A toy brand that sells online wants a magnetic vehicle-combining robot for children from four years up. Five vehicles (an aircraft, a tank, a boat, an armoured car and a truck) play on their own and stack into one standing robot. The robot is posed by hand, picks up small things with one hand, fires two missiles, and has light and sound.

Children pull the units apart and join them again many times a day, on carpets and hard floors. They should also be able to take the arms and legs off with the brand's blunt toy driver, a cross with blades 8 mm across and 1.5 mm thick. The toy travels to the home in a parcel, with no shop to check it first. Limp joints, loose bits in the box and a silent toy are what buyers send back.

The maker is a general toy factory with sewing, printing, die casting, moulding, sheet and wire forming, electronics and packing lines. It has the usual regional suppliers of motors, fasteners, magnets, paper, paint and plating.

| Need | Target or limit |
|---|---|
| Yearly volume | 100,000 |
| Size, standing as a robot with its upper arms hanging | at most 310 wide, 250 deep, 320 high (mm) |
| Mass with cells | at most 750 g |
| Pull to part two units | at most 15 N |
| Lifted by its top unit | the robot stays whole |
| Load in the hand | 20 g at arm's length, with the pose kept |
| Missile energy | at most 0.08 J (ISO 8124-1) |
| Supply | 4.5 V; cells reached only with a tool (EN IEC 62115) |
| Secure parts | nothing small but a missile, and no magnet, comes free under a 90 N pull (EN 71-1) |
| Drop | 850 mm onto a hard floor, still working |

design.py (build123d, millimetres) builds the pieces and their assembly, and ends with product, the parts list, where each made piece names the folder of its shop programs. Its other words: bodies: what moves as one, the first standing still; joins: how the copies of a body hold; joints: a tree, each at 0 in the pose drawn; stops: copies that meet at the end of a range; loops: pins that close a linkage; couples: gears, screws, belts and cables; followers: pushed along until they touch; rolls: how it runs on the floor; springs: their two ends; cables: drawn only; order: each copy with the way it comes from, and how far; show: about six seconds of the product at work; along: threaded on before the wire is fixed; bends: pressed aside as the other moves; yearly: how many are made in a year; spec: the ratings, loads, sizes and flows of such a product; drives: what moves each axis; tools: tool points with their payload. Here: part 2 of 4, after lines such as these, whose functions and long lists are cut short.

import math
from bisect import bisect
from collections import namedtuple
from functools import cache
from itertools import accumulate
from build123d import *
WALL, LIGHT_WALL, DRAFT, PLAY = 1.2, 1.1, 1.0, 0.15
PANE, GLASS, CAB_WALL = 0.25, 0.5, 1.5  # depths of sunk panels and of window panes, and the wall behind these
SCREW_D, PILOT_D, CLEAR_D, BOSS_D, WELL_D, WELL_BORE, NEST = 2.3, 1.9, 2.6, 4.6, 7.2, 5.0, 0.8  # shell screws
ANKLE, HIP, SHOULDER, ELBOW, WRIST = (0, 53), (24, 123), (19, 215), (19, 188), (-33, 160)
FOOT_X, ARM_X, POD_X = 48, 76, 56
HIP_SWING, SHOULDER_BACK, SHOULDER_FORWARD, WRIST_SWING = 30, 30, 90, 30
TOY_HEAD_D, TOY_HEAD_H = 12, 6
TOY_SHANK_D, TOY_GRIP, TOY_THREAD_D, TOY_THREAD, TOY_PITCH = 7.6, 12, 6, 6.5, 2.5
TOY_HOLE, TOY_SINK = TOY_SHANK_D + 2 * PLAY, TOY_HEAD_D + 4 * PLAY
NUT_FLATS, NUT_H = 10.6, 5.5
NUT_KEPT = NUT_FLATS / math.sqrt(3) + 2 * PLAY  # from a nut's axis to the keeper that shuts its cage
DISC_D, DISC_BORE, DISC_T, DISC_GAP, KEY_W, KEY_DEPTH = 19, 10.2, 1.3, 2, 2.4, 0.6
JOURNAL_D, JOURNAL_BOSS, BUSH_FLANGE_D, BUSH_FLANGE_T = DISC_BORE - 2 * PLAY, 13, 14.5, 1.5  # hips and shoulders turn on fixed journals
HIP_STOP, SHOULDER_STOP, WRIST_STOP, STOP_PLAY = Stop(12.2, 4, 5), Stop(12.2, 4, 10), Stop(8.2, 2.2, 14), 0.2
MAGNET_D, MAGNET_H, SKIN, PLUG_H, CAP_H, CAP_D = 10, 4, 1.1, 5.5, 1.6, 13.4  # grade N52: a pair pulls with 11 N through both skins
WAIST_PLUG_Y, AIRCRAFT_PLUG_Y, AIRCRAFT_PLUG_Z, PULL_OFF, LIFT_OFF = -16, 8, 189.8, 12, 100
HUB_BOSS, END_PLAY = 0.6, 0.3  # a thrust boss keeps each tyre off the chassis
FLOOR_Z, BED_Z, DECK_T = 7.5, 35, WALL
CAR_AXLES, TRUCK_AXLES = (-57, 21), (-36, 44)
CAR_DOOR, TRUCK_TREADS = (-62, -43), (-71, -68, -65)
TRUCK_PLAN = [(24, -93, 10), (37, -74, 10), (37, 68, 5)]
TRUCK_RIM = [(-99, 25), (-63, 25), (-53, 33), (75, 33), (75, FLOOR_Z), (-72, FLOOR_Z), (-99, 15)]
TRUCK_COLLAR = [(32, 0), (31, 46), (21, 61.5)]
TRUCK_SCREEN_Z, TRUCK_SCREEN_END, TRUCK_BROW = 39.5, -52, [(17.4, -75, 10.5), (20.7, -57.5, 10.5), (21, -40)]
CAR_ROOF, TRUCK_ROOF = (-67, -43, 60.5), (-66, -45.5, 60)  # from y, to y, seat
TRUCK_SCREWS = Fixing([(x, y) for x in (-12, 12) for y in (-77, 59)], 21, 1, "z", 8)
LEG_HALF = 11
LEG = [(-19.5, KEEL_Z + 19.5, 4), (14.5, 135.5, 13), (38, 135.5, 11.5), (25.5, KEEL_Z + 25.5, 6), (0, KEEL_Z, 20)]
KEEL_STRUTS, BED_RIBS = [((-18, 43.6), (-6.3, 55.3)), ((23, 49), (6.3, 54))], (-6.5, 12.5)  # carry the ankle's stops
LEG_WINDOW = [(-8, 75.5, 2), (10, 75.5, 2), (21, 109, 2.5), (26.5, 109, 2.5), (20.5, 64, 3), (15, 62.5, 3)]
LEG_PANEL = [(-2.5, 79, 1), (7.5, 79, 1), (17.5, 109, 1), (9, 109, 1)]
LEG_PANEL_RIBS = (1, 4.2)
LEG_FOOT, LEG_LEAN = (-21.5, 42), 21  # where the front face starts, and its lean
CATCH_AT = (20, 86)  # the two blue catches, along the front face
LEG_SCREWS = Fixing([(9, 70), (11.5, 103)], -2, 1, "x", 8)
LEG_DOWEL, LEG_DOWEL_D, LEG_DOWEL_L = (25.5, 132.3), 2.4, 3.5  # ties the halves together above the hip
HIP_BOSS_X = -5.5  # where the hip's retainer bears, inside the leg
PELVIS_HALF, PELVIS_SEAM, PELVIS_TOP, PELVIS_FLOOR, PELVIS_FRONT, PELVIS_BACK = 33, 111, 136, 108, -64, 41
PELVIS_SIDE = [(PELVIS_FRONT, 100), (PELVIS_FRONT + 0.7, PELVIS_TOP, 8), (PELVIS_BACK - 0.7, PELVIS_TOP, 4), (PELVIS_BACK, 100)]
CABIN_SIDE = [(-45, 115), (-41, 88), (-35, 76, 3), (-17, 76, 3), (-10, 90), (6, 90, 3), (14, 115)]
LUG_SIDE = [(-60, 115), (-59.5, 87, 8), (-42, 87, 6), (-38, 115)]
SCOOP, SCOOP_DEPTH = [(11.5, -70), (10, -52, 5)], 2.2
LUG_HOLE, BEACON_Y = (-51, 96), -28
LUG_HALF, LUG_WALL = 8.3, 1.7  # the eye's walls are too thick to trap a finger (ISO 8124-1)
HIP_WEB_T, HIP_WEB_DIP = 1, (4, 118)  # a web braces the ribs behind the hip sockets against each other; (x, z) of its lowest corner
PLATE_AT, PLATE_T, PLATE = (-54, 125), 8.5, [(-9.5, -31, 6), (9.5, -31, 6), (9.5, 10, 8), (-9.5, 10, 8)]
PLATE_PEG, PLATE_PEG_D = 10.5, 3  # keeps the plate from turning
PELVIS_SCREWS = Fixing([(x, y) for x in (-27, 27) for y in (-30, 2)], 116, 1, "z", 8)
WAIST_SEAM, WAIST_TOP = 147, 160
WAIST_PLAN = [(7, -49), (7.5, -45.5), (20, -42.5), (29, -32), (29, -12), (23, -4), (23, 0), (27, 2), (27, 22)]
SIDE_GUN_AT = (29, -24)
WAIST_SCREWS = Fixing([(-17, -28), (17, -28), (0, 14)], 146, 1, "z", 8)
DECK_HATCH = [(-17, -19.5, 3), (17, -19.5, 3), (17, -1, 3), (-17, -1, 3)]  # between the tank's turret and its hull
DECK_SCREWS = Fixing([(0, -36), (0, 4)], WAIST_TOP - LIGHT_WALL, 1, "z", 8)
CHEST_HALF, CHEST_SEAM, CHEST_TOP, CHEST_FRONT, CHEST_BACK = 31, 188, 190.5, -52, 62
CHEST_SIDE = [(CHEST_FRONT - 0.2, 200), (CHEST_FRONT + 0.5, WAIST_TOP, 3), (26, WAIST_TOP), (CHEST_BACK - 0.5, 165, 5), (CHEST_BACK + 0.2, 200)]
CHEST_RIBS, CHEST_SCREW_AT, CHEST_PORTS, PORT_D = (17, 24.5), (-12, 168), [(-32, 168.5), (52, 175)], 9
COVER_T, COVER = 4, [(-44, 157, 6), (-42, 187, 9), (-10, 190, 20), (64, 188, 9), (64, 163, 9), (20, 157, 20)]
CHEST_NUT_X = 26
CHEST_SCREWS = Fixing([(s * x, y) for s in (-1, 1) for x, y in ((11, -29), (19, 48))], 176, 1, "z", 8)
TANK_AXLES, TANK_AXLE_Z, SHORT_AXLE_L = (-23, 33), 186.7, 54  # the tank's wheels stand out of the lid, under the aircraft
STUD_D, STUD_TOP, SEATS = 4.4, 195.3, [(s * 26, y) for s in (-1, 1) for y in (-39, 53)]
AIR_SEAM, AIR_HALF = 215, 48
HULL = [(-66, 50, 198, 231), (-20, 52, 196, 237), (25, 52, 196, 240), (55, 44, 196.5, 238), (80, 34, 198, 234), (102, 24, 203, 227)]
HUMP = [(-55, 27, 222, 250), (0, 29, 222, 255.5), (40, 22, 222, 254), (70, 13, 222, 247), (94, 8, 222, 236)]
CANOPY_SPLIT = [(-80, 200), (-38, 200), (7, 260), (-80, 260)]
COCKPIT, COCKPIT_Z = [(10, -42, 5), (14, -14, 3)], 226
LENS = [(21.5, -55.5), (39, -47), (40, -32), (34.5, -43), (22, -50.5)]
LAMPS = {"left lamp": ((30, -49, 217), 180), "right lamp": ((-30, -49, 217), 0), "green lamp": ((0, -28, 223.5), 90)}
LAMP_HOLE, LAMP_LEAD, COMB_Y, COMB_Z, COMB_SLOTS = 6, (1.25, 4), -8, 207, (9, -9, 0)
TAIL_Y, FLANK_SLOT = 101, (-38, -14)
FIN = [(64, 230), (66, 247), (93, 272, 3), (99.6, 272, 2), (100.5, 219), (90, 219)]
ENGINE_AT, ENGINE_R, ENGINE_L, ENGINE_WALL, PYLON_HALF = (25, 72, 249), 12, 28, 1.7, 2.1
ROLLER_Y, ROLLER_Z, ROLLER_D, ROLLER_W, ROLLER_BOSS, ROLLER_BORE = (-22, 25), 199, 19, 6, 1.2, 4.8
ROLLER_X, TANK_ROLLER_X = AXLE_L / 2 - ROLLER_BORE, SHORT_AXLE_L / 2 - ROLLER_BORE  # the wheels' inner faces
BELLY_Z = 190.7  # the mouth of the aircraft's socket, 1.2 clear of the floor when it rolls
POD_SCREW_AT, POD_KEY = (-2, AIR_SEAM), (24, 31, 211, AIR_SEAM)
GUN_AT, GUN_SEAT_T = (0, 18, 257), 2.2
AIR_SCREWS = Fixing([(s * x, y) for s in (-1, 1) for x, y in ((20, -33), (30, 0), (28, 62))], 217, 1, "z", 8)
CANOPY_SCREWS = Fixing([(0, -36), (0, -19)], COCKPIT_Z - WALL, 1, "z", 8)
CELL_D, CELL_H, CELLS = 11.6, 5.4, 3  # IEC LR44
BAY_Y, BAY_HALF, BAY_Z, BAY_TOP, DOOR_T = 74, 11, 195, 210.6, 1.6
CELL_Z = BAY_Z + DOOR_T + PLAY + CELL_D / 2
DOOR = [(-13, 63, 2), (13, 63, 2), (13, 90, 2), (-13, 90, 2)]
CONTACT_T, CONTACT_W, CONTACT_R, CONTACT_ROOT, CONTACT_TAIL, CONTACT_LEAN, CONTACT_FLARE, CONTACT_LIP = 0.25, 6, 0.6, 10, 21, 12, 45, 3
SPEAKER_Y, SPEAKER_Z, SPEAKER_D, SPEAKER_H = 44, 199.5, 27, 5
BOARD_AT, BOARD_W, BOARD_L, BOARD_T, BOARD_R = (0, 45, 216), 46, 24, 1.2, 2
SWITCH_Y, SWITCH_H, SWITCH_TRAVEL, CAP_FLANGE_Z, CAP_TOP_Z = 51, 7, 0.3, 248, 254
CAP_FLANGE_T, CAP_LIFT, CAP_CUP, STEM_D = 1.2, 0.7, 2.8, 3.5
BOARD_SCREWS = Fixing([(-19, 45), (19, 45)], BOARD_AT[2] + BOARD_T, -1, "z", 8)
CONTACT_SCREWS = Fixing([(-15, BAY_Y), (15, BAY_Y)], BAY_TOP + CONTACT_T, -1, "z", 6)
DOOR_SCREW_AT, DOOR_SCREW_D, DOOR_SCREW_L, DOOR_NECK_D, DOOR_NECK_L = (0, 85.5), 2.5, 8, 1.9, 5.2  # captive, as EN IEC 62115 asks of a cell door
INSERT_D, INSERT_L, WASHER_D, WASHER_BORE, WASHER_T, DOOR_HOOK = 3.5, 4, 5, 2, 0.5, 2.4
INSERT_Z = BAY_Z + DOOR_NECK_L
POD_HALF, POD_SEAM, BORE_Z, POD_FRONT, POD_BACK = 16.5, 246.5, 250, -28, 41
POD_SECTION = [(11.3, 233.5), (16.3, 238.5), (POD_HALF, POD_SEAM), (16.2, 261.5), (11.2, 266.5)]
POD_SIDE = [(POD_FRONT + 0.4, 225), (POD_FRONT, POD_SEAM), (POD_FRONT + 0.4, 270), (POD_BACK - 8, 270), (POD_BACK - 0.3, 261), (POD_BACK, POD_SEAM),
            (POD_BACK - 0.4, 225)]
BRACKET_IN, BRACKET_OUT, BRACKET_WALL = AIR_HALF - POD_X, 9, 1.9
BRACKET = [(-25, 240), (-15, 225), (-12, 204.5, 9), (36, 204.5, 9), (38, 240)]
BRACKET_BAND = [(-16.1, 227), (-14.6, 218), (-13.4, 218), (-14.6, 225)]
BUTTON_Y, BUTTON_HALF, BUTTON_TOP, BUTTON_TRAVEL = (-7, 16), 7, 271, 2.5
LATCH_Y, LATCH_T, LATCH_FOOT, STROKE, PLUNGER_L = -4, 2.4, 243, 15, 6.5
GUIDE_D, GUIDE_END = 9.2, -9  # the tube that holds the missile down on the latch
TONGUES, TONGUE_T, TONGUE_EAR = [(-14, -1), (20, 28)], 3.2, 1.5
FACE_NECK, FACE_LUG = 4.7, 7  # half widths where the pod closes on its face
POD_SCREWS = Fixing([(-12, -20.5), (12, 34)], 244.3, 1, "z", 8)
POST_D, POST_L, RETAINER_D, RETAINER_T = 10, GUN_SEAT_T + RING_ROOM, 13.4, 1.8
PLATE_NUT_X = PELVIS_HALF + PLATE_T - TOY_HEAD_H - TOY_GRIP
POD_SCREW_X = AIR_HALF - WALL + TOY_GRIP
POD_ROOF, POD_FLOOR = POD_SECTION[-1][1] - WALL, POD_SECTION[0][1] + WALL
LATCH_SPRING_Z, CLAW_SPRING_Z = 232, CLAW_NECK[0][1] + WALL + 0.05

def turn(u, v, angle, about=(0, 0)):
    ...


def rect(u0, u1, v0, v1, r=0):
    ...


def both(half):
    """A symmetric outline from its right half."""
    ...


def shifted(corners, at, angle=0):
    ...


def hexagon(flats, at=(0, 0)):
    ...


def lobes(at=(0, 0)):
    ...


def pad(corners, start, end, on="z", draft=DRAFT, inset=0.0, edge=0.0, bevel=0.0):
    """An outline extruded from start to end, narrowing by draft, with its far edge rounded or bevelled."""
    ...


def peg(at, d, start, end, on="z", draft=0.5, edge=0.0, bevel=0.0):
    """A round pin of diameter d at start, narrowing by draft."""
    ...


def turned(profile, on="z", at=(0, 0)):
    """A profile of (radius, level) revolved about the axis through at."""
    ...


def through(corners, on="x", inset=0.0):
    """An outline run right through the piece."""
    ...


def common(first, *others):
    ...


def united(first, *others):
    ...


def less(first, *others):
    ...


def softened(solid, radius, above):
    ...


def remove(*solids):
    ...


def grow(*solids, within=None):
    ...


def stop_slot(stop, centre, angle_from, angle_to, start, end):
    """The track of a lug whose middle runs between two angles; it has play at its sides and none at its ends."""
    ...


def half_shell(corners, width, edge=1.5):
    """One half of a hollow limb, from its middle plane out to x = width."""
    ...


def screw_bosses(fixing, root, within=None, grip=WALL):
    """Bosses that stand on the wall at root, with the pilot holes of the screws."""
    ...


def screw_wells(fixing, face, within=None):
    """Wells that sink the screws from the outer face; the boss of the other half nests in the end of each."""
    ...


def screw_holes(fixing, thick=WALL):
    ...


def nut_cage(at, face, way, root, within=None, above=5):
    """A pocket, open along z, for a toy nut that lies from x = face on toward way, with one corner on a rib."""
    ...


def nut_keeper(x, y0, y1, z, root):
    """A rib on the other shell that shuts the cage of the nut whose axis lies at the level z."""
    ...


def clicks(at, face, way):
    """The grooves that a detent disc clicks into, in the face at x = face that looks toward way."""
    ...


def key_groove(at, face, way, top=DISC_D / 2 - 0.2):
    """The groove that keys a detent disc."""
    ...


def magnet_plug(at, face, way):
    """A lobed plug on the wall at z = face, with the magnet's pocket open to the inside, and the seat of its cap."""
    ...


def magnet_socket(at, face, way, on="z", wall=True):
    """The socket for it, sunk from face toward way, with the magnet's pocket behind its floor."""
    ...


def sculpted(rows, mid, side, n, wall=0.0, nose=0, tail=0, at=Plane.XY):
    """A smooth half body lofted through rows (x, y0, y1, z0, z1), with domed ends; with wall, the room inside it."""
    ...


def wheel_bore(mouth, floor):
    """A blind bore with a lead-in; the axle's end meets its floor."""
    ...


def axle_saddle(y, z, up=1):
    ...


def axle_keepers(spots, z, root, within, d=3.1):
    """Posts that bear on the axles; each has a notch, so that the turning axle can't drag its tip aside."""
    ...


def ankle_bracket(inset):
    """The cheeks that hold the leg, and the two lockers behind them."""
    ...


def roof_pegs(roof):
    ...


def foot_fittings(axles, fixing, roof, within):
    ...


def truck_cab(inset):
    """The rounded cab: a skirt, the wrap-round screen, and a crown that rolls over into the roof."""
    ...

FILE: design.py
def truck_blocks(inset):
    collar = common(through(both(TRUCK_COLLAR), "y", inset), through([(-55, -5), (-44, 70), (-31, 70), (-28, -5)], inset=inset))
    tanks = common(through(both([(33, 0), (32.5, 44, 5), (21.5, 44, 3), (19, BED_Z)]), "y", inset), pad(rect(-40, 40, -36, 24), -5, 70, inset=inset))
    return [truck_cab(inset * CAB_WALL / WALL), collar if inset else softened(collar, 1.5, 10), tanks,
            pad(rect(-27, 27, -36, 64, 3), 0, BED_Z - inset, inset=inset), *ankle_bracket(inset)]


def make_truck_body():
    """The round-nosed truck of the right foot."""
    with BuildPart() as body:
        grow(*truck_blocks(0), common(pad(both(TRUCK_PLAN), 20, 40, inset=0.8), through([(y, z + DECK_T) for y, z in TRUCK_RIM])))
        grow(pad(rect(-17, 17, -89.6, -86, 1), 24, 33, edge=0.6),
             *(pad(rect(x - 0.8, x + 0.8, -90.6, -89), 24, 32 if abs(x) > 8 else 30) for x in (-13, -9.5, -5.5, -1.8, 1.8, 5.5, 9.5, 13)))
        for s in (-1, 1):
            hoop = [(s * 24, 30), (s * 33.9, 30), (s * 33.6, 45, 5.5), (s * 24, 45)]
            grow(*(common(through(hoop, "y"), pad(rect(-40, 40, y - 1.5, y + 1.5), 28, 50)) for y in (3, 11, 19)),
                 peg((s * 29, 56), 7, 33, 37, draft=3, edge=1),
                 *(pad(rect(s * 29.5, s * 34, y - 0.6, y + 0.6), TRUCK_RIM[0][1] + 1, TRUCK_RIM[0][1] + DECK_T + 0.5, draft=5) for y in TRUCK_TREADS))
        remove(*truck_blocks(WALL), through(TRUCK_RIM), through(rect(-99, 99, -9, 16)), *(pad(rect(s * 19, s * 24, -20, 12), 30, 40.5) for s in (-1, 1)))
        brow = pad(both(TRUCK_BROW), 57, 30, draft=-1)
        remove(less(common(truck_cab(-1), through([(-99, TRUCK_SCREEN_Z), (TRUCK_SCREEN_END, TRUCK_SCREEN_Z), (TRUCK_SCREEN_END + 0.5, 56.5), (-99, 56.5)])),
                    truck_cab(GLASS), brow))
        remove(*(pad(rect(x - 4, x + 4, -41, -35), 63, 61.5 - PANE) for x in (-12, 0, 12)))
        foot_fittings(TRUCK_AXLES, TRUCK_SCREWS, TRUCK_ROOF, united(*truck_blocks(WALL / 2), pad(rect(-30, 30, -85, 65), 5, 24, draft=0)))
    return body.part


def roof_panel(roof, half):
    y0, y1, seat = roof
    grow(pad(rect(-half, half, y0, y1, 2.5), seat, seat + 1.5, edge=0.6), *(peg(at, 3, seat, seat - 2.6) for at in roof_pegs(roof)))


def make_car_roof():
    with BuildPart() as roof:
        roof_panel(CAR_ROOF, 14.5)
        remove(pad(rect(-12, 12, CAR_ROOF[0] + 2.5, CAR_ROOF[1] - 2.5, 1.5), CAR_ROOF[2] + 2, CAR_ROOF[2] + 1.2))
    return roof.part


def make_truck_roof():
    y, _, seat = TRUCK_ROOF
    with BuildPart() as roof:
        roof_panel(TRUCK_ROOF, 14)
        visor = [(y + 3, seat), (y - 3, seat), (y - 9, seat - 4.6), (y - 10.2, seat - 4.6), (y - 10, seat - 2.6), (y - 3.5, seat + 1.9), (y + 3, seat + 1.9)]
        grow(common(through(visor), pad(both([(11, y - 11), (13.5, y - 2), (13.5, y + 4)]), seat - 6, seat + 3)))
    return roof.part


# ======================================================================== legs
def along_leg(distance, depth):
    """A place on the leg's front face, and how far behind it."""
    return turn(depth, distance, -LEG_LEAN, LEG_FOOT)


def catch_bar(play=0.0):
    bar = [along_leg(a, b) for a, b in ((15, 1.7), (15, 3.3), (90, 3.3), (90, 1.7))]
    nubs = [[(*along_leg(s + a, b), r) for a, b, r in ((-3.5, 3, 0), (-3, -1.6, 1.5), (3, -1.6, 1.5), (3.5, 3, 0))] for s in CATCH_AT]
    return [*(pad(bar, 0, side * 3.5, "x", inset=-play) for side in (-1, 1)), *(pad(nub, -1.6 - play, 1.6 + play, "x", 0, -play) for nub in nubs)]


def leg_half(out, hand):
    """The outer (out = 1) or inner (out = -1) half of a leg."""
    face, inside = out * LEG_HALF, out * (LEG_HALF - WALL)
    with BuildPart() as half:
        half_shell(LEG, face)
        remove(*(pad([along_leg(s + a, b) for a, b in ((-0.9, -1), (0, PANE), (0.9, -1))], -12, 12, "x", 0) for s in range(13, 90,
                10) if min(abs(s - c) for c in CATCH_AT) > 4))
        grow(pad(hexagon(NUT_FLATS + 2.8, ANKLE), inside + out / 2, out * 1.5, "x"))
        remove(pad(hexagon(NUT_FLATS + 0.25, ANKLE), inside, out, "x", -0.6), peg(ANKLE, TOY_HOLE, face + out, inside - out, "x"))
        clicks(ANKLE, face, out)
        remove(pad(LEG_PANEL, face + out, face - out * PANE, "x"))
        grow(*(pad([(y, 81), (y + 1.2, 81), (y + 10.4, 107), (y + 9.2, 107)], face - out * 0.5, face, "x") for y in LEG_PANEL_RIBS))
        grow(*(pad([along_leg(s + a, b) for a, b in ((-0.65, 0.8), (-0.65, 4.8), (0.65, 4.8), (0.65, 0.8))], inside + out / 2, 0, "x", 0.5) for s in (30, 72)))
        remove(*catch_bar(0.2))
        webs = [pad(rect(-30, 40, z - LIGHT_WALL / 2, z + LIGHT_WALL / 2), out * 3.8, inside + out / 2, "x", -0.5) for _, z in LEG_SCREWS.spots]
        webs += [pad([(a[0], a[1] - 1), (b[0], b[1] - 0.8), (b[0], b[1] + 0.8), (a[0], a[1] + 1)], 0, inside + out / 2, "x", -0.5) for a, b in KEEL_STRUTS]
        grow(*webs, within=through(LEG, inset=WALL / 2))  # tie the screws' bosses and the keel to the walls and the nut
        if out > 0:
            grow(pad(shifted(rect(-1.3, 1.3, -1.3, 4), LEG_DOWEL), 0, inside + 0.5, "x", -0.5), within=through(LEG, inset=WALL / 2))
            grow(peg(LEG_DOWEL, LEG_DOWEL_D, 0, -LEG_DOWEL_L, "x", bevel=0.3))
            grow(pad(LEG_WINDOW, inside + 0.5, inside - LIGHT_WALL, "x", inset=-WALL))
            remove(pad(LEG_WINDOW, inside, face + 1, "x", -DRAFT))
            screw_bosses(LEG_SCREWS, face - WALL / 2, less(through(LEG), pad(LEG_WINDOW, inside - 0.5, face + 1, "x", 0, -0.5)))
        else:
            grow(peg(HIP, JOURNAL_BOSS, inside - 0.5, HIP_BOSS_X, "x"), peg(LEG_DOWEL, LEG_DOWEL_D + 2.3, 0, inside - 0.5, "x", -0.5),
                 within=through(LEG, inset=WALL / 2))
            remove(peg(HIP, DISC_BORE, HIP_BOSS_X + 0.1, face - 1, "x", -0.5), stop_slot(HIP_STOP, HIP, -90 - HIP_SWING, -90 + HIP_SWING, face - 1, inside + 1))
            remove(peg(LEG_DOWEL, LEG_DOWEL_D + 0.2, 0, inside + 1, "x"))
            clicks(HIP, face, out)
            screw_wells(LEG_SCREWS, face)
        if hand < 0:
            mirror(about=Plane.YZ, mode=Mode.REPLACE)
    return half.part


def make_left_leg_outer():
    return leg_half(1, 1)


def make_left_leg_inner():
    return leg_half(-1, 1)


def make_right_leg_outer():
    return leg_half(1, -1)


def make_right_leg_inner():
    return leg_half(-1, -1)


def leg_insert(hand):
    inside = LEG_HALF - WALL
    with BuildPart() as insert:
        grow(pad(LEG_WINDOW, inside, LEG_HALF, "x", inset=PLAY))
        remove(pad([(15, 78), (18.5, 78), (24, 104), (22.5, 104)], LEG_HALF + 1, LEG_HALF - PANE, "x"))
        if hand < 0:
            mirror(about=Plane.YZ, mode=Mode.REPLACE)
    return insert.part


def make_left_leg_insert():
    return leg_insert(1)


def make_right_leg_insert():
    return leg_insert(-1)


def make_leg_catch():
    with BuildPart() as catch:
        grow(*catch_bar())
    return catch.part


# ======================================================================== pelvis, waist and chest
def make_pelvis_upper():
    """The hull of the boat, keel up; side cores form its flanks and its grille."""
    roof = PELVIS_TOP - WALL
    with BuildPart() as shell:
        hull = pad(PELVIS_SIDE, -PELVIS_HALF, PELVIS_HALF, "x", 0)
        grow(hull.fillet(2, [e for e in hull.edges() if abs(e.center().X) > PELVIS_HALF - 0.1 and e.center().Z > 101]))
        grow(pad(both([(20, 109), (20, 114), (24.5, 118), (24.5, 127)]), PELVIS_FRONT + 1.5, PELVIS_FRONT - 1.4, "y", 12))
        remove(*(pad(rect(x - 1.5, x + 1.5, low, 125), PELVIS_FRONT - 2, PELVIS_FRONT - 0.6, "y") for x,
                 low in zip(range(-15, 16, 5), (121, 115, 114.5, 114.5, 114.5, 115, 121))))
        remove(common(through(PELVIS_SIDE, inset=WALL), pad(rect(-PELVIS_HALF, PELVIS_HALF, -99, 99), HIP[1] - 13, 150, draft=0.5, inset=WALL - 0.1)),
               through(rect(-99, 99, 90, PELVIS_SEAM)))
        grow(pad(both(SCOOP), PELVIS_TOP, PELVIS_TOP - SCOOP_DEPTH - WALL, draft=10, inset=-WALL), within=through(PELVIS_SIDE, inset=WALL / 2))
        remove(pad(both(SCOOP), PELVIS_TOP + 0.1, PELVIS_TOP - SCOOP_DEPTH, draft=10))
        for s in (-1, 1):
            remove(*(pad(rect(s * 26.5, s * 30.5, y, y + 12, 1.9), PELVIS_TOP + 1, PELVIS_TOP - PANE) for y in (-54, -9.5)),
                   peg((s * 21, -47), 3.4, PELVIS_TOP + 1, PELVIS_TOP - PANE),
                   pad([(-30, 126.5), (6, 126.5), (9, 130), (-30, 130)], s * (PELVIS_HALF + 1), s * (PELVIS_HALF - PANE + 0.1), "x"))
            nut_cage(PLATE_AT, s * PLATE_NUT_X, -s, roof + 0.5, through(PELVIS_SIDE, inset=WALL / 2))
            remove(plate_pin(s), pad(lobes(HIP), s * (PELVIS_HALF - WALL - 0.5), s * (PELVIS_HALF + 1), "x", 0, -1.6),
                   peg((PLATE_AT[0], PLATE_AT[1] - PLATE_PEG), PLATE_PEG_D + 0.2, s * (PELVIS_HALF - WALL - 0.5), s * (PELVIS_HALF + 1), "x", -0.5))
        screw_bosses(PELVIS_SCREWS, roof + 0.5)
        magnet_socket((0, WAIST_PLUG_Y), PELVIS_TOP, -1)
    return shell.part


def plate_pin(side, reach=PELVIS_HALF + 4):
    return peg(PLATE_AT, TOY_HOLE, side * (PLATE_NUT_X - 1), side * reach, "x", -0.5)


def lug_pin(reach=12):
    return peg(LUG_HOLE, 8, -9, reach, "x", -0.5)


def make_pelvis_lower():
    """The boat's deck, with its cabin and towing lug hanging down."""
    def blocks(inset):
        cabin = common(through(CABIN_SIDE, inset=inset), through(both([(24, 115), (22.5, 86), (18, 72)]), "y", inset))
        lug = common(through(LUG_SIDE, inset=inset * CAB_WALL / WALL), pad(rect(-LUG_HALF, LUG_HALF, -70, -30), 120, 80, inset=inset * LUG_WALL / WALL))
        return [cabin, lug]

    deck = rect(-PELVIS_HALF, PELVIS_HALF, PELVIS_FRONT + 0.2, PELVIS_BACK - 0.2, 2.6)
    with BuildPart() as shell:
        grow(pad(deck, PELVIS_SEAM, PELVIS_FLOOR, edge=2), *blocks(0))
        remove(pad(deck, PELVIS_SEAM + 1, PELVIS_FLOOR + WALL, inset=WALL + 0.3), *blocks(WALL), through(rect(-99, 99, PELVIS_SEAM, 130)))
        throat = LUG_HALF - LUG_WALL - 0.15
        remove(pad(rect(-throat, throat, -44.5, -39), PELVIS_SEAM, 95.5), lug_pin(), *(peg((x, BEACON_Y), 3.2, 75, 79) for x in (-8, 8)))
        skin = less(blocks(-1)[0], blocks(0.22)[0])
        remove(*(common(skin, pad([(-33, 79), (-22, 79), (-19, 85), (-35, 85)], s * 15, s * 30, "x", 0)) for s in (-1, 1)),
               *(common(skin, pad([(s * 3, 79.5), (s * 16, 79.5), (s * 18, 86.5), (s * 3, 86.5)], -50, -36.2, "y", 0)) for s in (-1, 1)))
        back = PELVIS_HALF - PLUG_H - SKIN - MAGNET_H - CAP_H - 1.4
        grow(*(pad(rect(s * back, s * (back - 1.2), HIP[0] - 6, HIP[0] + 6), HIP[1] + 2, PELVIS_FLOOR + 1, draft=-0.5) for s in (-1, 1)))  # hold the hip sockets in
        web = both([(back - WALL / 2, PELVIS_FLOOR), (back - WALL / 2, HIP[1]), (back - 2, HIP[1]), HIP_WEB_DIP])
        grow(pad(rect(-back, back, HIP[0] - HIP_WEB_T / 2, HIP[0] + HIP_WEB_T / 2), HIP[1], PELVIS_FLOOR + 1, draft=-0.5), within=through(web, "y"))
        flanks = [f for f in shell.faces() if abs(abs(f.center().Y - HIP[0]) - HIP_WEB_T / 2) < 0.2 and abs(f.normal_at().Y) > 0.99]
        fillet([e for f in flanks for e in f.edges() if e.center().Z < HIP_WEB_DIP[1] - 1], WALL / 2)
        grow(*(nut_keeper(s * (PLATE_NUT_X - NUT_H / 2), PLATE_AT[0] - 2, PLATE_AT[0] + 2, PLATE_AT[1], PELVIS_FLOOR + 1) for s in (-1, 1)))
        screw_wells(PELVIS_SCREWS, PELVIS_FLOOR)
    return shell.part


def make_beacon():
    """The two red lamps of the boat's cabin."""
    seat = min(c[1] for c in CABIN_SIDE)
    with BuildPart() as beacon:
        grow(pad(rect(-8, 8, BEACON_Y - 2.5, BEACON_Y + 2.5), seat, seat - 2))
        for x in (-8, 8):
            grow(turned([(0, seat), (5.5, seat), (5.2, seat - 4.4, 4), (0, seat - 4.4)], at=(x, BEACON_Y)), peg((x, BEACON_Y), 3, seat, seat + 2.6))
            remove(turned([(1.5, seat), (4, seat), (3.3, seat - 2.2), (1.6, seat - 2.9)], at=(x, BEACON_Y)))
    return beacon.part


def make_hip_plate():
    """A skirt plate; x = 0 lies on the pelvis."""
    floor = PLATE_T - TOY_HEAD_H
    with BuildPart() as plate:
        grow(pad(PLATE, 0.3, PLATE_T, "x", edge=2))
        remove(less(pad([*PLATE[:2], (9.5, -4.5), (-9.5, -4.5)], 0, PLATE_T - WALL, "x", inset=WALL), peg((0, 0), TOY_SINK + 3, PLATE_T, -1, "x")))
        grow(peg((0, 0), TOY_SINK + 2, 1, 0, "x"), peg((0, -PLATE_PEG), PLATE_PEG_D + 0.1, PLATE_T - 1, -WALL, "x", bevel=0.3),
             pad(rect(-0.9, 0.9, -PLATE_PEG, -TOY_SINK / 2 - 1), PLATE_T - 1, 0.3, "x"))
        remove(peg((0, 0), TOY_SINK, floor, PLATE_T + 1, "x", -0.5), peg((0, 0), TOY_HOLE, -1, floor + 1, "x"))
        remove(*(pad([(y - 2, -11), (y - 0.6, -11), (y + 2, -26), (y + 0.6, -26)], PLATE_T + 1, PLATE_T - PANE, "x") for y in (-3.4, 0, 3.4)))
    return plate.part


def waist_half(end):
    """The tank's turret, in bands that step in from the seam."""
    way, plan = math.copysign(1, end - WAIST_SEAM), both(WAIST_PLAN)
    grow(pad(plan, WAIST_SEAM, WAIST_SEAM + way * 4), pad(plan, WAIST_SEAM, WAIST_SEAM + way * 7.5, inset=0.45), pad(plan, WAIST_SEAM, end, inset=0.9, bevel=1))
    remove(pad(plan, WAIST_SEAM - way, end - way * LIGHT_WALL, inset=WALL + 0.6), pad(plan, WAIST_SEAM - way, WAIST_SEAM + way * 6.5, inset=WALL + 0.2))
    remove(*(pad(rect(SIDE_GUN_AT[1] - 4.05, SIDE_GUN_AT[1] + 4.05, WAIST_SEAM - 1.55, WAIST_SEAM + 1.55), s * 25, s * 31, "x", 0) for s in (-1, 1)))


def make_waist_upper():
    with BuildPart() as shell:
        waist_half(WAIST_TOP)
        remove(pad(DECK_HATCH, WAIST_TOP - 2, WAIST_TOP + 1))
        screw_holes(DECK_SCREWS)
        screw_bosses(WAIST_SCREWS, WAIST_TOP - 0.8)
    return shell.part


def make_waist_lower():
    with BuildPart() as shell:
        waist_half(PELVIS_TOP)
        screw_wells(WAIST_SCREWS, PELVIS_TOP)
        magnet_plug((0, WAIST_PLUG_Y), PELVIS_TOP, -1)
    return shell.part


def make_waist_gun():
    """A twin smoke gun; x = 0 lies on the waist, and its tongue is pinched in the seam."""
    outline = rect(-9, 9, -6.5, 6.5, 1.5)
    with BuildPart() as gun:
        grow(pad(outline, 3, 0, "x"), pad(outline, 3, 6.5, "x", edge=0.8), peg((-2, 0), 6, 6, 7.6, "x", edge=0.5))
        remove(pad(outline, -1, 4.8, "x", inset=1.6))
        grow(pad(rect(-4, 4, -1.5, 1.5), 5, -3.5, "x", 0.5, -0.04),
             *(turned([(0, -8), (2.2, -8), (2.2, -11), (1.2, -14, 0.8), (0, -14)], "y", (3, z)) for z in (-3.2, 3.2)))
    return gun.part


def cover_pin(side, reach=CHEST_HALF + 4):
    return peg(CHEST_SCREW_AT, TOY_HOLE, side * (CHEST_NUT_X - 1), side * reach, "x", -0.5)


def make_chest_tub():
    """The hull of the tank; side cores form its flanks and its ribbed front."""
    with BuildPart() as tub:
        hull = pad(CHEST_SIDE, -CHEST_HALF, CHEST_HALF, "x", 0)
        grow(hull.fillet(1.5, [e for e in hull.edges() if abs(e.center().X) > CHEST_HALF - 0.1 and e.center().Z < 199]))
        grow(pad(rect(-12, 12, 160, 192), CHEST_FRONT + 2, CHEST_FRONT - 2.2, "y", 3, bevel=1))
        grow(*(pad(rect(s * x - 2.3, s * x + 2.3, 165, 186.5, 2.2), CHEST_FRONT + 1, CHEST_FRONT - 1.3, "y", 2, edge=1.2) for s in (-1, 1) for x in CHEST_RIBS))
        remove(pad(both([(6.5, 163), (6.5, 172), (8.5, 174), (8.5, 185)]), CHEST_FRONT - 3, CHEST_FRONT - 1.7, "y"))
        room = common(through(CHEST_SIDE, inset=WALL), pad(rect(-CHEST_HALF, CHEST_HALF, -99, 99), CHEST_SEAM + 1, 150, draft=0.5, inset=WALL - 0.25))
        remove(room, pad(rect(-10, 10, CHEST_FRONT - 0.1, CHEST_FRONT + 5), CHEST_SEAM + 1, 163, draft=0.5), through(rect(-99, 99, CHEST_SEAM, 210)))
        grow(*(peg(at, BOSS_D + 0.3, WAIST_TOP + 1, WAIST_TOP + 8.7) for at in DECK_SCREWS.spots))
        remove(pad(DECK_HATCH, WAIST_TOP + 2, WAIST_TOP - 1), *(peg(at, PILOT_D, WAIST_TOP, WAIST_TOP + 7.6) for at in DECK_SCREWS.spots))
        axle_keepers([(x, y) for x in (-17, 17) for y in TANK_AXLES], TANK_AXLE_Z, WAIST_TOP, through(CHEST_SIDE, inset=WALL / 2))
        for s in (-1, 1):
            nut_cage(CHEST_SCREW_AT, s * CHEST_NUT_X, -s, WAIST_TOP + 1)
            remove(cover_pin(s), *(peg(at, PORT_D + 2.6, s * (CHEST_HALF - WALL - 0.3), s * (CHEST_HALF + 1), "x", -0.5) for at in CHEST_PORTS))
        screw_wells(CHEST_SCREWS, WAIST_TOP, through(CHEST_SIDE, inset=WALL / 2))
    return tub.part


def saddle_plate(side, wheel_x, y, tip, root):
    """Carries an axle, and takes the thrust of the wheel whose inner face is at wheel_x."""
    face = wheel_x - ROLLER_BOSS - END_PLAY
    return pad(rect(side * (face - WALL), side * face, y - 4, y + 4), tip, root, draft=-0.5)


def roller_slot(side, wheel_x, y, start, end):
    half = ROLLER_D / 2 + 0.4
    return pad(rect(side * (wheel_x - ROLLER_BOSS - PLAY), side * (wheel_x + ROLLER_W + 0.6), y - half, y + half, 0.6), start, end, draft=0)


def make_chest_lid():
    """The tank's floor, with its wheels' saddles."""
    plan = rect(-CHEST_HALF, CHEST_HALF, CHEST_FRONT, CHEST_BACK, 1.5)
    blocks = [rect(s * 12.5, s * (CHEST_HALF - 0.1), CHEST_FRONT + 0.1, -33, 1.5) for s in (-1, 1)]
    rear_seats = [(x, y) for x, y in SEATS if y > 0]
    with BuildPart() as lid:
        grow(pad(plan, CHEST_SEAM, CHEST_TOP, edge=0.8), *(pad(b, CHEST_SEAM + 1, CHEST_TOP + 3, edge=1.2) for b in blocks))
        remove(pad(rect(-12.4, 12.4, -60, -35), CHEST_TOP + 1, CHEST_SEAM + 1.1),
               pad(rect(-29.6, 29.6, -33, CHEST_BACK - 1.4), CHEST_SEAM - 1, CHEST_TOP - LIGHT_WALL))
        remove(*(pad(b, CHEST_SEAM - 1, CHEST_TOP + 3 - WALL, inset=WALL) for b in blocks))
        grow(*(peg((s * x, y), STUD_D, CHEST_TOP + 2.5, STUD_TOP, draft=2, edge=0.5) for s in (-1, 1) for x in (18, 26) for y in (-47, -39)),
             *(peg(at, STUD_D, CHEST_TOP - 0.5, STUD_TOP, draft=2, edge=0.5) for at in rear_seats))
        remove(*(peg(at, STUD_D - 2 * WALL, CHEST_SEAM + 1, STUD_TOP - WALL, draft=2) for at in rear_seats))
        remove(*(pad(rect(-14, 14, y, y + 2.5, 1.2), CHEST_SEAM, CHEST_TOP + 1) for y in range(24, 56, 5)))  # louvres
        magnet_plug((0, AIRCRAFT_PLUG_Y), AIRCRAFT_PLUG_Z, 1)
        for s in (-1, 1):
            for y in TANK_AXLES:
                grow(saddle_plate(s, TANK_ROLLER_X, y, TANK_AXLE_Z - 2.2, CHEST_TOP - 0.5))
                remove(pad(axle_saddle(y, TANK_AXLE_Z, -1), s * 18, s * TANK_ROLLER_X, "x", 0), roller_slot(s, TANK_ROLLER_X, y, CHEST_SEAM - 1, CHEST_TOP + 1))
            remove(*(pad(rect(s * (ROLLER_X - 1.2), s * (CHEST_HALF + 1), y - 5.5, y + 5.5), CHEST_SEAM + LIGHT_WALL, CHEST_TOP + 1, draft=-1)
                     for y in ROLLER_Y))  # room for the aircraft's wheels
            grow(nut_keeper(s * (CHEST_NUT_X - NUT_H / 2), CHEST_SCREW_AT[0] - 0.7, CHEST_SCREW_AT[0] + 2.5, CHEST_SCREW_AT[1], CHEST_TOP - 0.5))
        screw_bosses(CHEST_SCREWS, CHEST_TOP - 1)
    return lid.part


def chest_cover(hand):
    """A track guard; its two ports key into the tub."""
    face = CHEST_HALF + COVER_T
    with BuildPart() as cover:
        grow(pad(COVER, CHEST_HALF, face, "x", edge=2))
        remove(pad(COVER, CHEST_HALF - 1, face - WALL, "x", inset=WALL))
        grow(*(peg(at, PORT_D + 2.4, face - 1, CHEST_HALF - WALL + 0.3, "x") for at in CHEST_PORTS), peg(CHEST_SCREW_AT, 15, face - 1, CHEST_HALF, "x"))
        grow(*(peg(at, PORT_D + 3.6, face, face + 0.5, "x", 20) for at in CHEST_PORTS))
        remove(*(peg(at, PORT_D, face + 1, CHEST_HALF - 3, "x") for at in CHEST_PORTS), peg(CHEST_SCREW_AT, TOY_HOLE + 0.1, face + 1, CHEST_HALF - 1, "x"))
        remove(pad(hexagon(12.3, CHEST_SCREW_AT), face + 0.1, face - 1, "x"), pad(rect(0, 36, 164.3, 165.7), face + 1, face - PANE, "x"),
               pad([(-8, 178), (9, 178), (13, 181), (40, 181), (40, 179.8), (13.4, 179.8), (9.4, 176.8), (-8, 176.8)], face + 1, face - PANE, "x", 0))
        if hand < 0:
            mirror(about=Plane.YZ, mode=Mode.REPLACE)
    return cover.part


def make_left_chest_cover():
    return chest_cover(1)


def make_right_chest_cover():
    return chest_cover(-1)


def make_screw_collar():
    length = CHEST_NUT_X + TOY_GRIP - CHEST_HALF - COVER_T + 1
    with BuildPart() as collar:
        grow(pad(hexagon(12), 0, length, "x", bevel=0.5))
        remove(peg((0, 0), TOY_HOLE, length + 0.1, -0.1, "x", -0.5))
    return collar.part


# ======================================================================== aircraft
FORWARD = Plane((0, 0, 0), x_dir=(0, 1, 0), z_dir=(0, 0, 1))


@cache
def hull(side, wall=0.0):
    """The upper (side = 1) or lower half of the fuselage, with flat flanks for the launchers."""
    body = sculpted([(y, -half, half, z0, z1) for y, half, z0, z1 in HULL], AIR_SEAM, side, 2.3 if side > 0 else 3.2, wall, 28, 9, FORWARD)
    return common(body, pad(rect(-AIR_HALF, AIR_HALF, -99, TAIL_Y), AIR_SEAM - side * 2, AIR_SEAM + side * 50, draft=0.6, inset=wall - 0.02))


@cache
def hump(wall=0.0):
    """The canopy and the spine behind it."""
    return sculpted([(y, -half, half, z0, z1) for y, half, z0, z1 in HUMP], HUMP[0][2], 1, 2.6, wall, 34, 8, FORWARD)


def lens_window(hand, inset=0.0):
    return pad([(hand * x, y) for x, y in LENS], AIR_SEAM + 1, 240, draft=0.5, inset=inset)


def engine_tongue(hand, play):
    x, y, _ = ENGINE_AT
    return pad(rect(hand * x - PYLON_HALF, hand * x + PYLON_HALF, y + 2, y + 14), 240, 221, draft=0.5, inset=-play)

def make_aircraft_upper():
    gun, seat = GUN_AT[:2], GUN_AT[2]
    with BuildPart() as shell:
        grow(hull(1), less(hump(), through(CANOPY_SPLIT)), peg(gun, 20, seat, 246, draft=-2), peg((0, SWITCH_Y), 13, CAP_FLANGE_Z + 5, 244, draft=-2))
        grow(common(through(FIN), through(both([(1.8, 215), (0.8, 275)]), "y")))
        remove(hull(1, WALL), less(hump(WALL), through(CANOPY_SPLIT, inset=-WALL)), peg(gun, 16.6, 240, seat - GUN_SEAT_T),
               peg((0, SWITCH_Y), 11, 240, CAP_FLANGE_Z + CAP_FLANGE_T + CAP_LIFT))
        inside = hull(1, WALL / 2)
        grow(pad(both(COCKPIT), COCKPIT_Z - WALL, 245, draft=-1, inset=-WALL), *(engine_tongue(s, 1.4) for s in (-1, 1)), within=inside)
        remove(pad(both(COCKPIT), COCKPIT_Z, 245, draft=-1), peg(LAMPS["green lamp"][0][:2], LAMP_HOLE, COCKPIT_Z - 3, COCKPIT_Z + 1, draft=1))
        remove(peg(gun, POST_D + 2 * PLAY, seat - 4, seat + 1, draft=0), peg((0, SWITCH_Y), 8.4, CAP_FLANGE_Z, CAP_TOP_Z),
               peg((0, SWITCH_Y), 9.8, CAP_FLANGE_Z + CAP_FLANGE_T + CAP_LIFT, CAP_TOP_Z - 3, draft=35))  # a funnel leads the sound button in
        screw_holes(CANOPY_SCREWS)
        screw_bosses(AIR_SCREWS, 245, inside)
        for y, roof in zip(ROLLER_Y, (inside, hump(WALL / 2))):
            axle_keepers([(-19, y), (19, y)], ROLLER_Z, 255, united(roof, pad(rect(-22, 22, y - 3, y + 3), 195, 225, draft=0)))
        for s in (-1, 1):
            nut_cage(POD_SCREW_AT, s * (AIR_HALF - WALL), -s, 240, inside, 0)
            remove(lens_window(s), less(engine_tongue(s, 0.05), through(rect(0, 120, 200, 222.5))), peg(POD_SCREW_AT, TOY_HOLE, s * 44, s * 50, "x", 0),
                   pad(rect(s * (AIR_HALF - 4), s * (AIR_HALF + 1), *FLANK_SLOT), AIR_SEAM - 1, AIR_SEAM + 2))
    return shell.part


def make_aircraft_lower():
    bay = rect(-BAY_HALF, BAY_HALF, BAY_Y - CELL_D / 2 - 0.35, BAY_Y + CELL_D / 2 + 0.35)
    gear, socket, sill, hinge_y = rect(-6.5, 6.5, -54, -38, 2), (0, AIRCRAFT_PLUG_Y), BAY_Z + DOOR_T, DOOR[0][1]
    with BuildPart() as shell:
        grow(hull(-1), pad(gear, 205, CHEST_TOP + 0.5, edge=1), pad(DOOR, BAY_Z, 207, draft=-2, inset=-2),
             *(peg(at, STUD_D, STUD_TOP, 202, draft=-1) for at in SEATS))
        remove(hull(-1, WALL), pad(gear, 206, CHEST_TOP + 0.5 + WALL, inset=WALL), pad(DOOR, sill + WALL, 208, draft=-2))
        grow(*(pad(rect(x - 0.6, x + 0.6, -54.8, -53.2), 193, 201.5, draft=-1) for x in (-2.4, 2.4)))  # the nose gear's fork, open below
        grow(pad(lobes(socket), BELLY_Z, HULL[2][2] + 1, draft=-DRAFT, inset=-PLAY - 1.55))
        magnet_socket(socket, AIRCRAFT_PLUG_Z, 1, wall=False)
        inside = united(hull(-1, WALL / 2), pad(rect(-35, 35, -52, 68), AIR_SEAM - 3, 231, draft=0), pad(DOOR, sill + 0.5, 212, draft=0, inset=-1))
        # battery bay
        grow(pad(bay, sill + 1, BAY_TOP, inset=-1.5), peg(DOOR_SCREW_AT, 2 * INSERT_D, sill + 1, INSERT_Z + INSERT_L),
             pad(rect(-1.4, 1.4, BAY_Y + 7, DOOR[2][1] + 0.7), sill + 1, INSERT_Z + 2.5),
             pad(rect(-5.5, 5.5, hinge_y - DOOR_HOOK - 1.7, hinge_y), BAY_Z, sill + 1, draft=-DRAFT))
        grow(*(peg(at, 6, BAY_TOP, 195, draft=-0.5) for at in CONTACT_SCREWS.spots), within=inside)
        remove(pad(DOOR, BAY_Z - 1, sill, inset=-PLAY), pad(bay, sill - 1, BAY_TOP - 1.5),
               pad(rect(-4.2, 4.2, hinge_y - DOOR_HOOK - 0.3, hinge_y + 3.3), sill - 0.1, 208, draft=-0.5))
        remove(*(pad(rect(s * 7.2, s * (CONTACT_ROOT + 0.8), BAY_Y - CONTACT_W / 2 - PLAY, BAY_Y + CONTACT_W / 2 + PLAY), BAY_TOP - 2, BAY_TOP + 1,
                     draft=0) for s in (-1, 1)))
        remove(*(peg(at, PILOT_D, BAY_TOP, BAY_TOP - 9) for at in CONTACT_SCREWS.spots), peg(DOOR_SCREW_AT, WASHER_D + 0.4, sill, sill + WASHER_T + 0.1),
               peg(DOOR_SCREW_AT, DOOR_SCREW_D + 0.3, sill, INSERT_Z, draft=0), peg(DOOR_SCREW_AT, INSERT_D - 0.1, INSERT_Z, INSERT_Z + INSERT_L, draft=0))
        # speaker seat, sound slots and board posts
        grow(turned([(12, 195), (15, 195), (14.8, SPEAKER_Z + 3), (SPEAKER_D / 2 + 0.15, SPEAKER_Z + 3), (SPEAKER_D / 2 + 0.1, SPEAKER_Z), (12.1, SPEAKER_Z)],
                    at=(0, SPEAKER_Y)), within=inside)
        remove(*(pad(rect(x - 0.8, x + 0.8, SPEAKER_Y - 8, SPEAKER_Y + 8), 192, SPEAKER_Z, draft=0) for x in range(-7, 8, 7)))
        screw_bosses(BOARD_SCREWS, 195, inside, BOARD_T)
        for s in (-1, 1):
            for y in ROLLER_Y:
                grow(saddle_plate(s, ROLLER_X, y, ROLLER_Z + 3, 194), within=inside)
                remove(pad(axle_saddle(y, ROLLER_Z), s * 18, s * ROLLER_X, "x", 0), roller_slot(s, ROLLER_X, y, 190, 208))
            nut_cage(POD_SCREW_AT, s * (AIR_HALF - WALL), -s, 196, inside, 0)
            remove(peg(POD_SCREW_AT, TOY_HOLE, s * 45, s * 50, "x", 0))
            grow(pad(rect(s * (AIR_HALF - 1), s * (AIR_HALF + 2.5), *POD_KEY[:2]), POD_KEY[3], POD_KEY[2]))
        # the lamps' posts, open to the wires, and the comb that holds these
        for (x, y, z), angle in LAMPS.values():
            post, channel = (shifted(outline, (x, y), angle) for outline in (rect(-3, 2, -2.4, 2.4), rect(-1.9, 4, -1.3, 1.3)))
            grow(less(pad(post, z, 194, draft=-0.5), pad(channel, z, 193, draft=0.5)), within=inside)
        grow(pad(rect(-12, 12, COMB_Y - 0.55, COMB_Y + 0.55), COMB_Z + 3, 194, draft=-0.5), within=inside)
        remove(*(pad(rect(x - 1.6, x + 1.6, COMB_Y - 2, COMB_Y + 2), COMB_Z + 4, COMB_Z - 0.6) for x in COMB_SLOTS))
        screw_wells(AIR_SCREWS, 194, inside)
    return shell.part


def make_canopy():
    with BuildPart() as canopy:
        grow(common(hump(), through(CANOPY_SPLIT, inset=0.1)), turned([(0, 222), (4.6, 222), (4.4, 231, 3.5), (0, 231)], at=(0, -51.5)))
        remove(hump(WALL), Pos(0, 0, 0.05) * hull(1))
        screw_bosses(CANOPY_SCREWS, 260, hump(WALL / 2))
    return canopy.part


def lens(hand):
    """A nose light; its flange lies under the fuselage's skin."""
    with BuildPart() as glass:
        grow(common(lens_window(1, 0.05), hull(1)),
             common(pad([(20.3, -57), (39.8, -47.7), (41.2, -29.5), (39, -29.5), (33.5, -42), (20.8, -49.5)], AIR_SEAM + 2, 240, draft=0.5),
                    hull(1, WALL + 0.05)))
        remove(hull(1, WALL + 1.4))
        if hand < 0:
            mirror(about=Plane.YZ, mode=Mode.REPLACE)
    return glass.part


def make_left_lens():
    return lens(1)


def make_right_lens():
    return lens(-1)


def make_engine():
    """A nacelle on its pylon; the origin is the middle of its closed nose."""
    r, length, drop = ENGINE_R, ENGINE_L, ENGINE_AT[2] - 222.6
    with BuildPart() as engine:
        grow(turned([(0, 0), (r - 4, 0), (r - 1.6, 5, 5), (r - 1.1, 14), (r - 0.6, 14), (r - 0.4, 21), (r - 0.1, 21), (r, length), (0, length)], "y"))
        pylon = [(2.3, 0), (2.3, -drop), (13.8, -drop), (13.8, 9 - drop), (length, -r), (length, 0)]
        grow(common(pad(rect(-PYLON_HALF, PYLON_HALF, -drop - 1, -r + 2.2), length, 0, "y", 0.6), through(pylon)))
        remove(turned([(0, WALL), (r - 4.9, WALL), (r - 1.6 - ENGINE_WALL, 5.6), (r - 1.1 - ENGINE_WALL, 14.6), (r - 1.9, 15), (r - WALL + 0.1, length),
                       (0, length)], "y"))
    return engine.part


def make_roller():
    """A wheel of the aircraft and of the tank; z = 0 is its inner face."""
    r = ROLLER_D / 2
    with BuildPart() as roller:
        grow(turned([(0, -ROLLER_BOSS), (2.4, -ROLLER_BOSS), (2.5, ROLLER_W - WALL), (r - 1.5, ROLLER_W - WALL), (r - 1.4, 0), (r, 0),
                     (r - 0.1, ROLLER_W, 1.2), (0, ROLLER_W)]))
        wheel_bore(-ROLLER_BOSS, ROLLER_BORE)
    return roller.part


def make_battery_door():
    """Hooks in at the front and is screwed at the back, so that it takes a tool to open; a washer keeps the screw in it."""
    front, sill = DOOR[0][1], BAY_Z + DOOR_T
    with BuildPart() as door:
        grow(pad(DOOR, sill, BAY_Z))
        grow(pad([(front + 1.3, sill), (front + 1.1, sill + 1.1), (front - DOOR_HOOK + 0.1, sill + 1.1), (front - DOOR_HOOK, sill)], -4, 4, "x", 0))
        remove(peg(DOOR_SCREW_AT, DOOR_SCREW_D + 0.2, BAY_Z - 1, sill + 1, draft=0))
    return door.part


def contact_line():
    """The middle line of a cell contact, as (x, z): its tail, the top bend, the knee that presses on the cell, and the lead-in."""
    z = BAY_TOP + CONTACT_T / 2
    knee = (CONTACT_ROOT - (z - CELL_Z) * math.tan(math.radians(CONTACT_LEAN)) - 0.2, CELL_Z)
    return [(CONTACT_TAIL, z), (CONTACT_ROOT - 0.2, z), knee, turn(0, -CONTACT_LIP, CONTACT_FLARE - CONTACT_LEAN, knee)]


def make_cell_contact():
    line, inner, outer = [Vector(*p) for p in contact_line()], CONTACT_R, CONTACT_R + CONTACT_T
    sides = [Vector(a.Y - b.Y, b.X - a.X).normalized() for a, b in zip(line, line[1:])]
    shifts = [sides[0], *((a + b) / (1 + a.dot(b)) for a, b in zip(sides, sides[1:])), sides[-1]]
    faces = [[(*tuple(p + n * (way * CONTACT_T / 2))[:2], r) for p, n, r in zip(line, shifts, (0, bend, bend, 0))] for way, bend in ((1, inner), (-1, outer))]
    with BuildPart() as contact:
        grow(pad(faces[0] + faces[1][::-1], -CONTACT_W / 2, CONTACT_W / 2, "y", 0))
        remove(peg((CONTACT_SCREWS.spots[1][0], 0), CLEAR_D, BAY_TOP - 1, BAY_TOP + 1, draft=0))
    return contact.part


def make_board():
    with BuildPart() as board:
        with BuildSketch():
            RectangleRounded(BOARD_W, BOARD_L, BOARD_R)
            with Locations(*((x - BOARD_AT[0], y - BOARD_AT[1]) for x, y in BOARD_SCREWS.spots)):
                Circle(2.7 / 2, mode=Mode.SUBTRACT)
        extrude(amount=BOARD_T)
    return board.part


def make_switch_cap():
    """The four prongs of its cross-shaped stem are pressed on the switch's button, and hold it upright."""
    foot = BOARD_AT[2] + BOARD_T + SWITCH_H
    with BuildPart() as cap:
        grow(peg((0, 0), 10.2, CAP_FLANGE_Z, CAP_FLANGE_Z + CAP_FLANGE_T), peg((0, 0), 8, CAP_FLANGE_Z, CAP_TOP_Z, edge=1.2))
        grow(*(pad(shifted(rect(-3.4, 3.4, -0.8, 0.8), (0, 0), angle), CAP_FLANGE_Z, foot - CAP_CUP, draft=0.5) for angle in (0, 90)))
        remove(peg((0, 0), 4, CAP_TOP_Z + 1, CAP_FLANGE_Z + 2.5, draft=2), peg((0, 0), STEM_D - 0.08, foot, foot - CAP_CUP - 1, draft=0))
    return cap.part


# ======================================================================== launchers and wings
@cache
def pod_body(inset=0.0):
    return common(through(both(POD_SECTION), "y", inset), through(POD_SIDE, inset=inset))


def face_window():
    return pad(rect(-FACE_NECK, FACE_NECK, BORE_Z - FACE_NECK, BORE_Z + FACE_NECK), POD_FRONT - 1, POD_FRONT + WALL + 0.3, "y", 0, -0.1)


def make_pod_upper():
    """Alike on both shoulders: the wing slots that a pod doesn't use stay open."""
    with BuildPart() as shell:
        grow(pod_body())
        remove(pod_body(WALL), through(rect(-99, 99, 200, POD_SEAM)), face_window())
        remove(pad(rect(-BUTTON_HALF, BUTTON_HALF, *BUTTON_Y, 1.5), POD_ROOF - 1, BUTTON_TOP, draft=0, inset=-0.25))
        for s in (-1, 1):
            remove(*(pad(rect(y0 - PLAY, y1 + PLAY, POD_SEAM - 1, POD_SEAM + TONGUE_T + 0.1), s * 14, s * 18, "x", 0) for y0, y1 in TONGUES))
            remove(*(pad(rect(s * (POD_HALF - PANE - 0.2), s * 18, y - 0.7, y + 0.7), 263, POD_SEAM + 4.5, draft=0.5) for y in (13, 16.5, 20)))
            grow(pad(rect(s * 9.3, s * 10.5, -1, 24), BORE_Z + 1.15, POD_ROOF + 0.5, draft=-0.5))  # holds the plunger down
        for y in (edge + way * (TONGUE_EAR + 0.9) for tongue in TONGUES for edge, way in zip(tongue, (-1, 1))):  # gussets beside the wing's T-heads
            grow(*(pad(rect(s * x, s * 17, y - 0.55, y + 0.55), z, 270, draft=-0.5) for s in (-1, 1) for x, z in ((11.8, POD_SEAM), (9.9, BORE_Z + 1.5))),
                 within=pod_body(WALL / 2))
        grow(pad(rect(-0.6, 0.6, 25, POD_BACK), BORE_Z + 3.9, POD_ROOF + 0.5, draft=-0.5), within=pod_body(WALL / 2))  # boxes the spring in
        grow(*(pad(rect(x, x * 1.4, y - 1.6, y + 1.6), POD_SEAM, 270, draft=-0.5) for x, y in POD_SCREWS.spots), within=pod_body(WALL / 2))
        screw_bosses(POD_SCREWS, 270, pod_body(WALL / 2))
        grow(pad(rect(-3, 3, GUIDE_END - 2.2, GUIDE_END - 1), BORE_Z + GUIDE_D / 2 - 0.05, POD_ROOF + 0.5, draft=-0.5))  # holds the guide down
        # Two legs pass behind the plunger; the sloped end of the outer one lies over a flat of the shoulder's nut, and shuts its cage
        y, corner = SHOULDER[0] + 3, (SHOULDER[0], SHOULDER[1] + NUT_KEPT)
        grow(*(pad(rect(s * 4.4, s * 5.8, y, y + 2.3), SHOULDER[1] + 2.5, POD_ROOF + 0.5, draft=-0.5) for s in (-1, 1)))
        remove(through([SHOULDER, corner, turn(NUT_FLATS, 0, -30, corner)]))
    return shell.part


def mount_pin(hand):
    return peg(POD_SCREW_AT, TOY_HOLE, hand * BRACKET_IN, hand * (POD_SCREW_X - POD_X), "x", -0.5)


def bracket_pin(hand):
    """Cores the bracket out under its screw."""
    y, z = POD_SCREW_AT
    return pad(rect(y - 4.3, y + 4.3, z - 8.7, z - 5.3), hand * BRACKET_IN, hand * (POD_SCREW_X - POD_X - WALL), "x")


def pod_lower(hand):
    """With the bracket that is screwed to the aircraft and carries the shoulder; side cores form the bracket's faces."""
    out, front, back = BRACKET_OUT, LATCH_Y - LATCH_T / 2 - PLAY, LATCH_Y + LATCH_T / 2 + PLAY
    (y, z), inside = POD_SCREW_AT, through(BRACKET, inset=WALL / 2)
    with BuildPart() as shell:
        grow(pod_body(), common(pad(BRACKET, BRACKET_IN, out, "x", 0), through(rect(-99, 99, 200, 236))), pad(BRACKET_BAND, BRACKET_IN, out, "x", 0))
        room = common(through(BRACKET, inset=WALL), pad(rect(BRACKET_IN, out + WALL - BRACKET_WALL, -99, 99), 238, 200, draft=0.5, inset=WALL - 0.25))
        remove(pod_body(WALL), room, through(rect(-99, 99, POD_SEAM, 280)), face_window())
        for half, x0, x1 in ((7.9, POD_SCREW_X - POD_X - WALL, out - 0.5), (5.6, BRACKET_IN + 0.5, out - 1)):
            tunnel = [(y - half - 0.3, 200), (y - half, z + half, half - 0.3), (y + half, z + half, half - 0.3), (y + half + 0.3, 200)]
            grow(common(through(tunnel), pad(rect(x0, x1, -20, 20), 203, 230, draft=0.5), inside))
        nut_cage(SHOULDER, out - BRACKET_WALL, -1, 203, common(inside, through(rect(-20, out - 0.5, 190, 230), "y")))
        grow(peg((0, LATCH_Y), 4.8, 219, LATCH_SPRING_Z), peg((0, LATCH_Y), 3.3, LATCH_SPRING_Z, LATCH_SPRING_Z + 3, bevel=0.4))  # seat of the latch's spring
        remove(peg(POD_SCREW_AT, TOY_SINK, POD_SCREW_X - POD_X, out + 1, "x", -0.5), mount_pin(1), bracket_pin(1),
               peg(SHOULDER, TOY_HOLE, out - BRACKET_WALL - 0.3, out + 1, "x", -0.5))
        remove(stop_slot(SHOULDER_STOP, SHOULDER, 90 - SHOULDER_FORWARD, 90 + SHOULDER_BACK, out - BRACKET_WALL - 0.3, out + 1),
               pad(rect(POD_KEY[0] - 0.1, POD_KEY[1] + 0.1, POD_KEY[2] - 0.1, POD_KEY[3] + 0.1), BRACKET_IN - 1, BRACKET_IN + WALL + 0.4, "x", 0))
        key_groove(SHOULDER, out, 1)
        if hand < 0:
            mirror(about=Plane.YZ, mode=Mode.REPLACE)
        for s in (-1, 1):  # guides of the latch and rails of the plunger
            grow(pad(rect(s * 8.1, s * 10.7, front - 1.2, back + 1.2), BORE_Z + 4, POD_FLOOR - 0.5, draft=-0.5),
                 pad(rect(s * 9.3, s * 10.5, back + 1, 24), BORE_Z - 1.15, POD_FLOOR - 0.5, draft=-0.5))
            remove(pad(rect(s * 7, s * 9.5, front, back), LATCH_FOOT - BUTTON_TRAVEL, BORE_Z + 5, draft=-0.5))
        grow(pad(rect(-5.4, 5.4, POD_BACK - 4, POD_BACK - 0.9), POD_SEAM, POD_FLOOR - 0.5, draft=-0.5))  # cradle of the launch spring
        remove(pad([(-4.1, 260), (-3.95, BORE_Z - 3.9, 3.8), (3.95, BORE_Z - 3.9, 3.8), (4.1, 260)], POD_BACK - 6, POD_BACK - WALL + 0.5, "y", 0))
        screw_wells(POD_SCREWS, POD_SECTION[0][1], pod_body(WALL / 2))
    return shell.part


def make_left_pod_lower():
    return pod_lower(1)


def make_right_pod_lower():
    return pod_lower(-1)


def face_groove(side, reach=FACE_LUG + 2):
    return pad(rect(0, WALL + 0.3, -6, 6), side * FACE_NECK, side * reach, "x", 0)
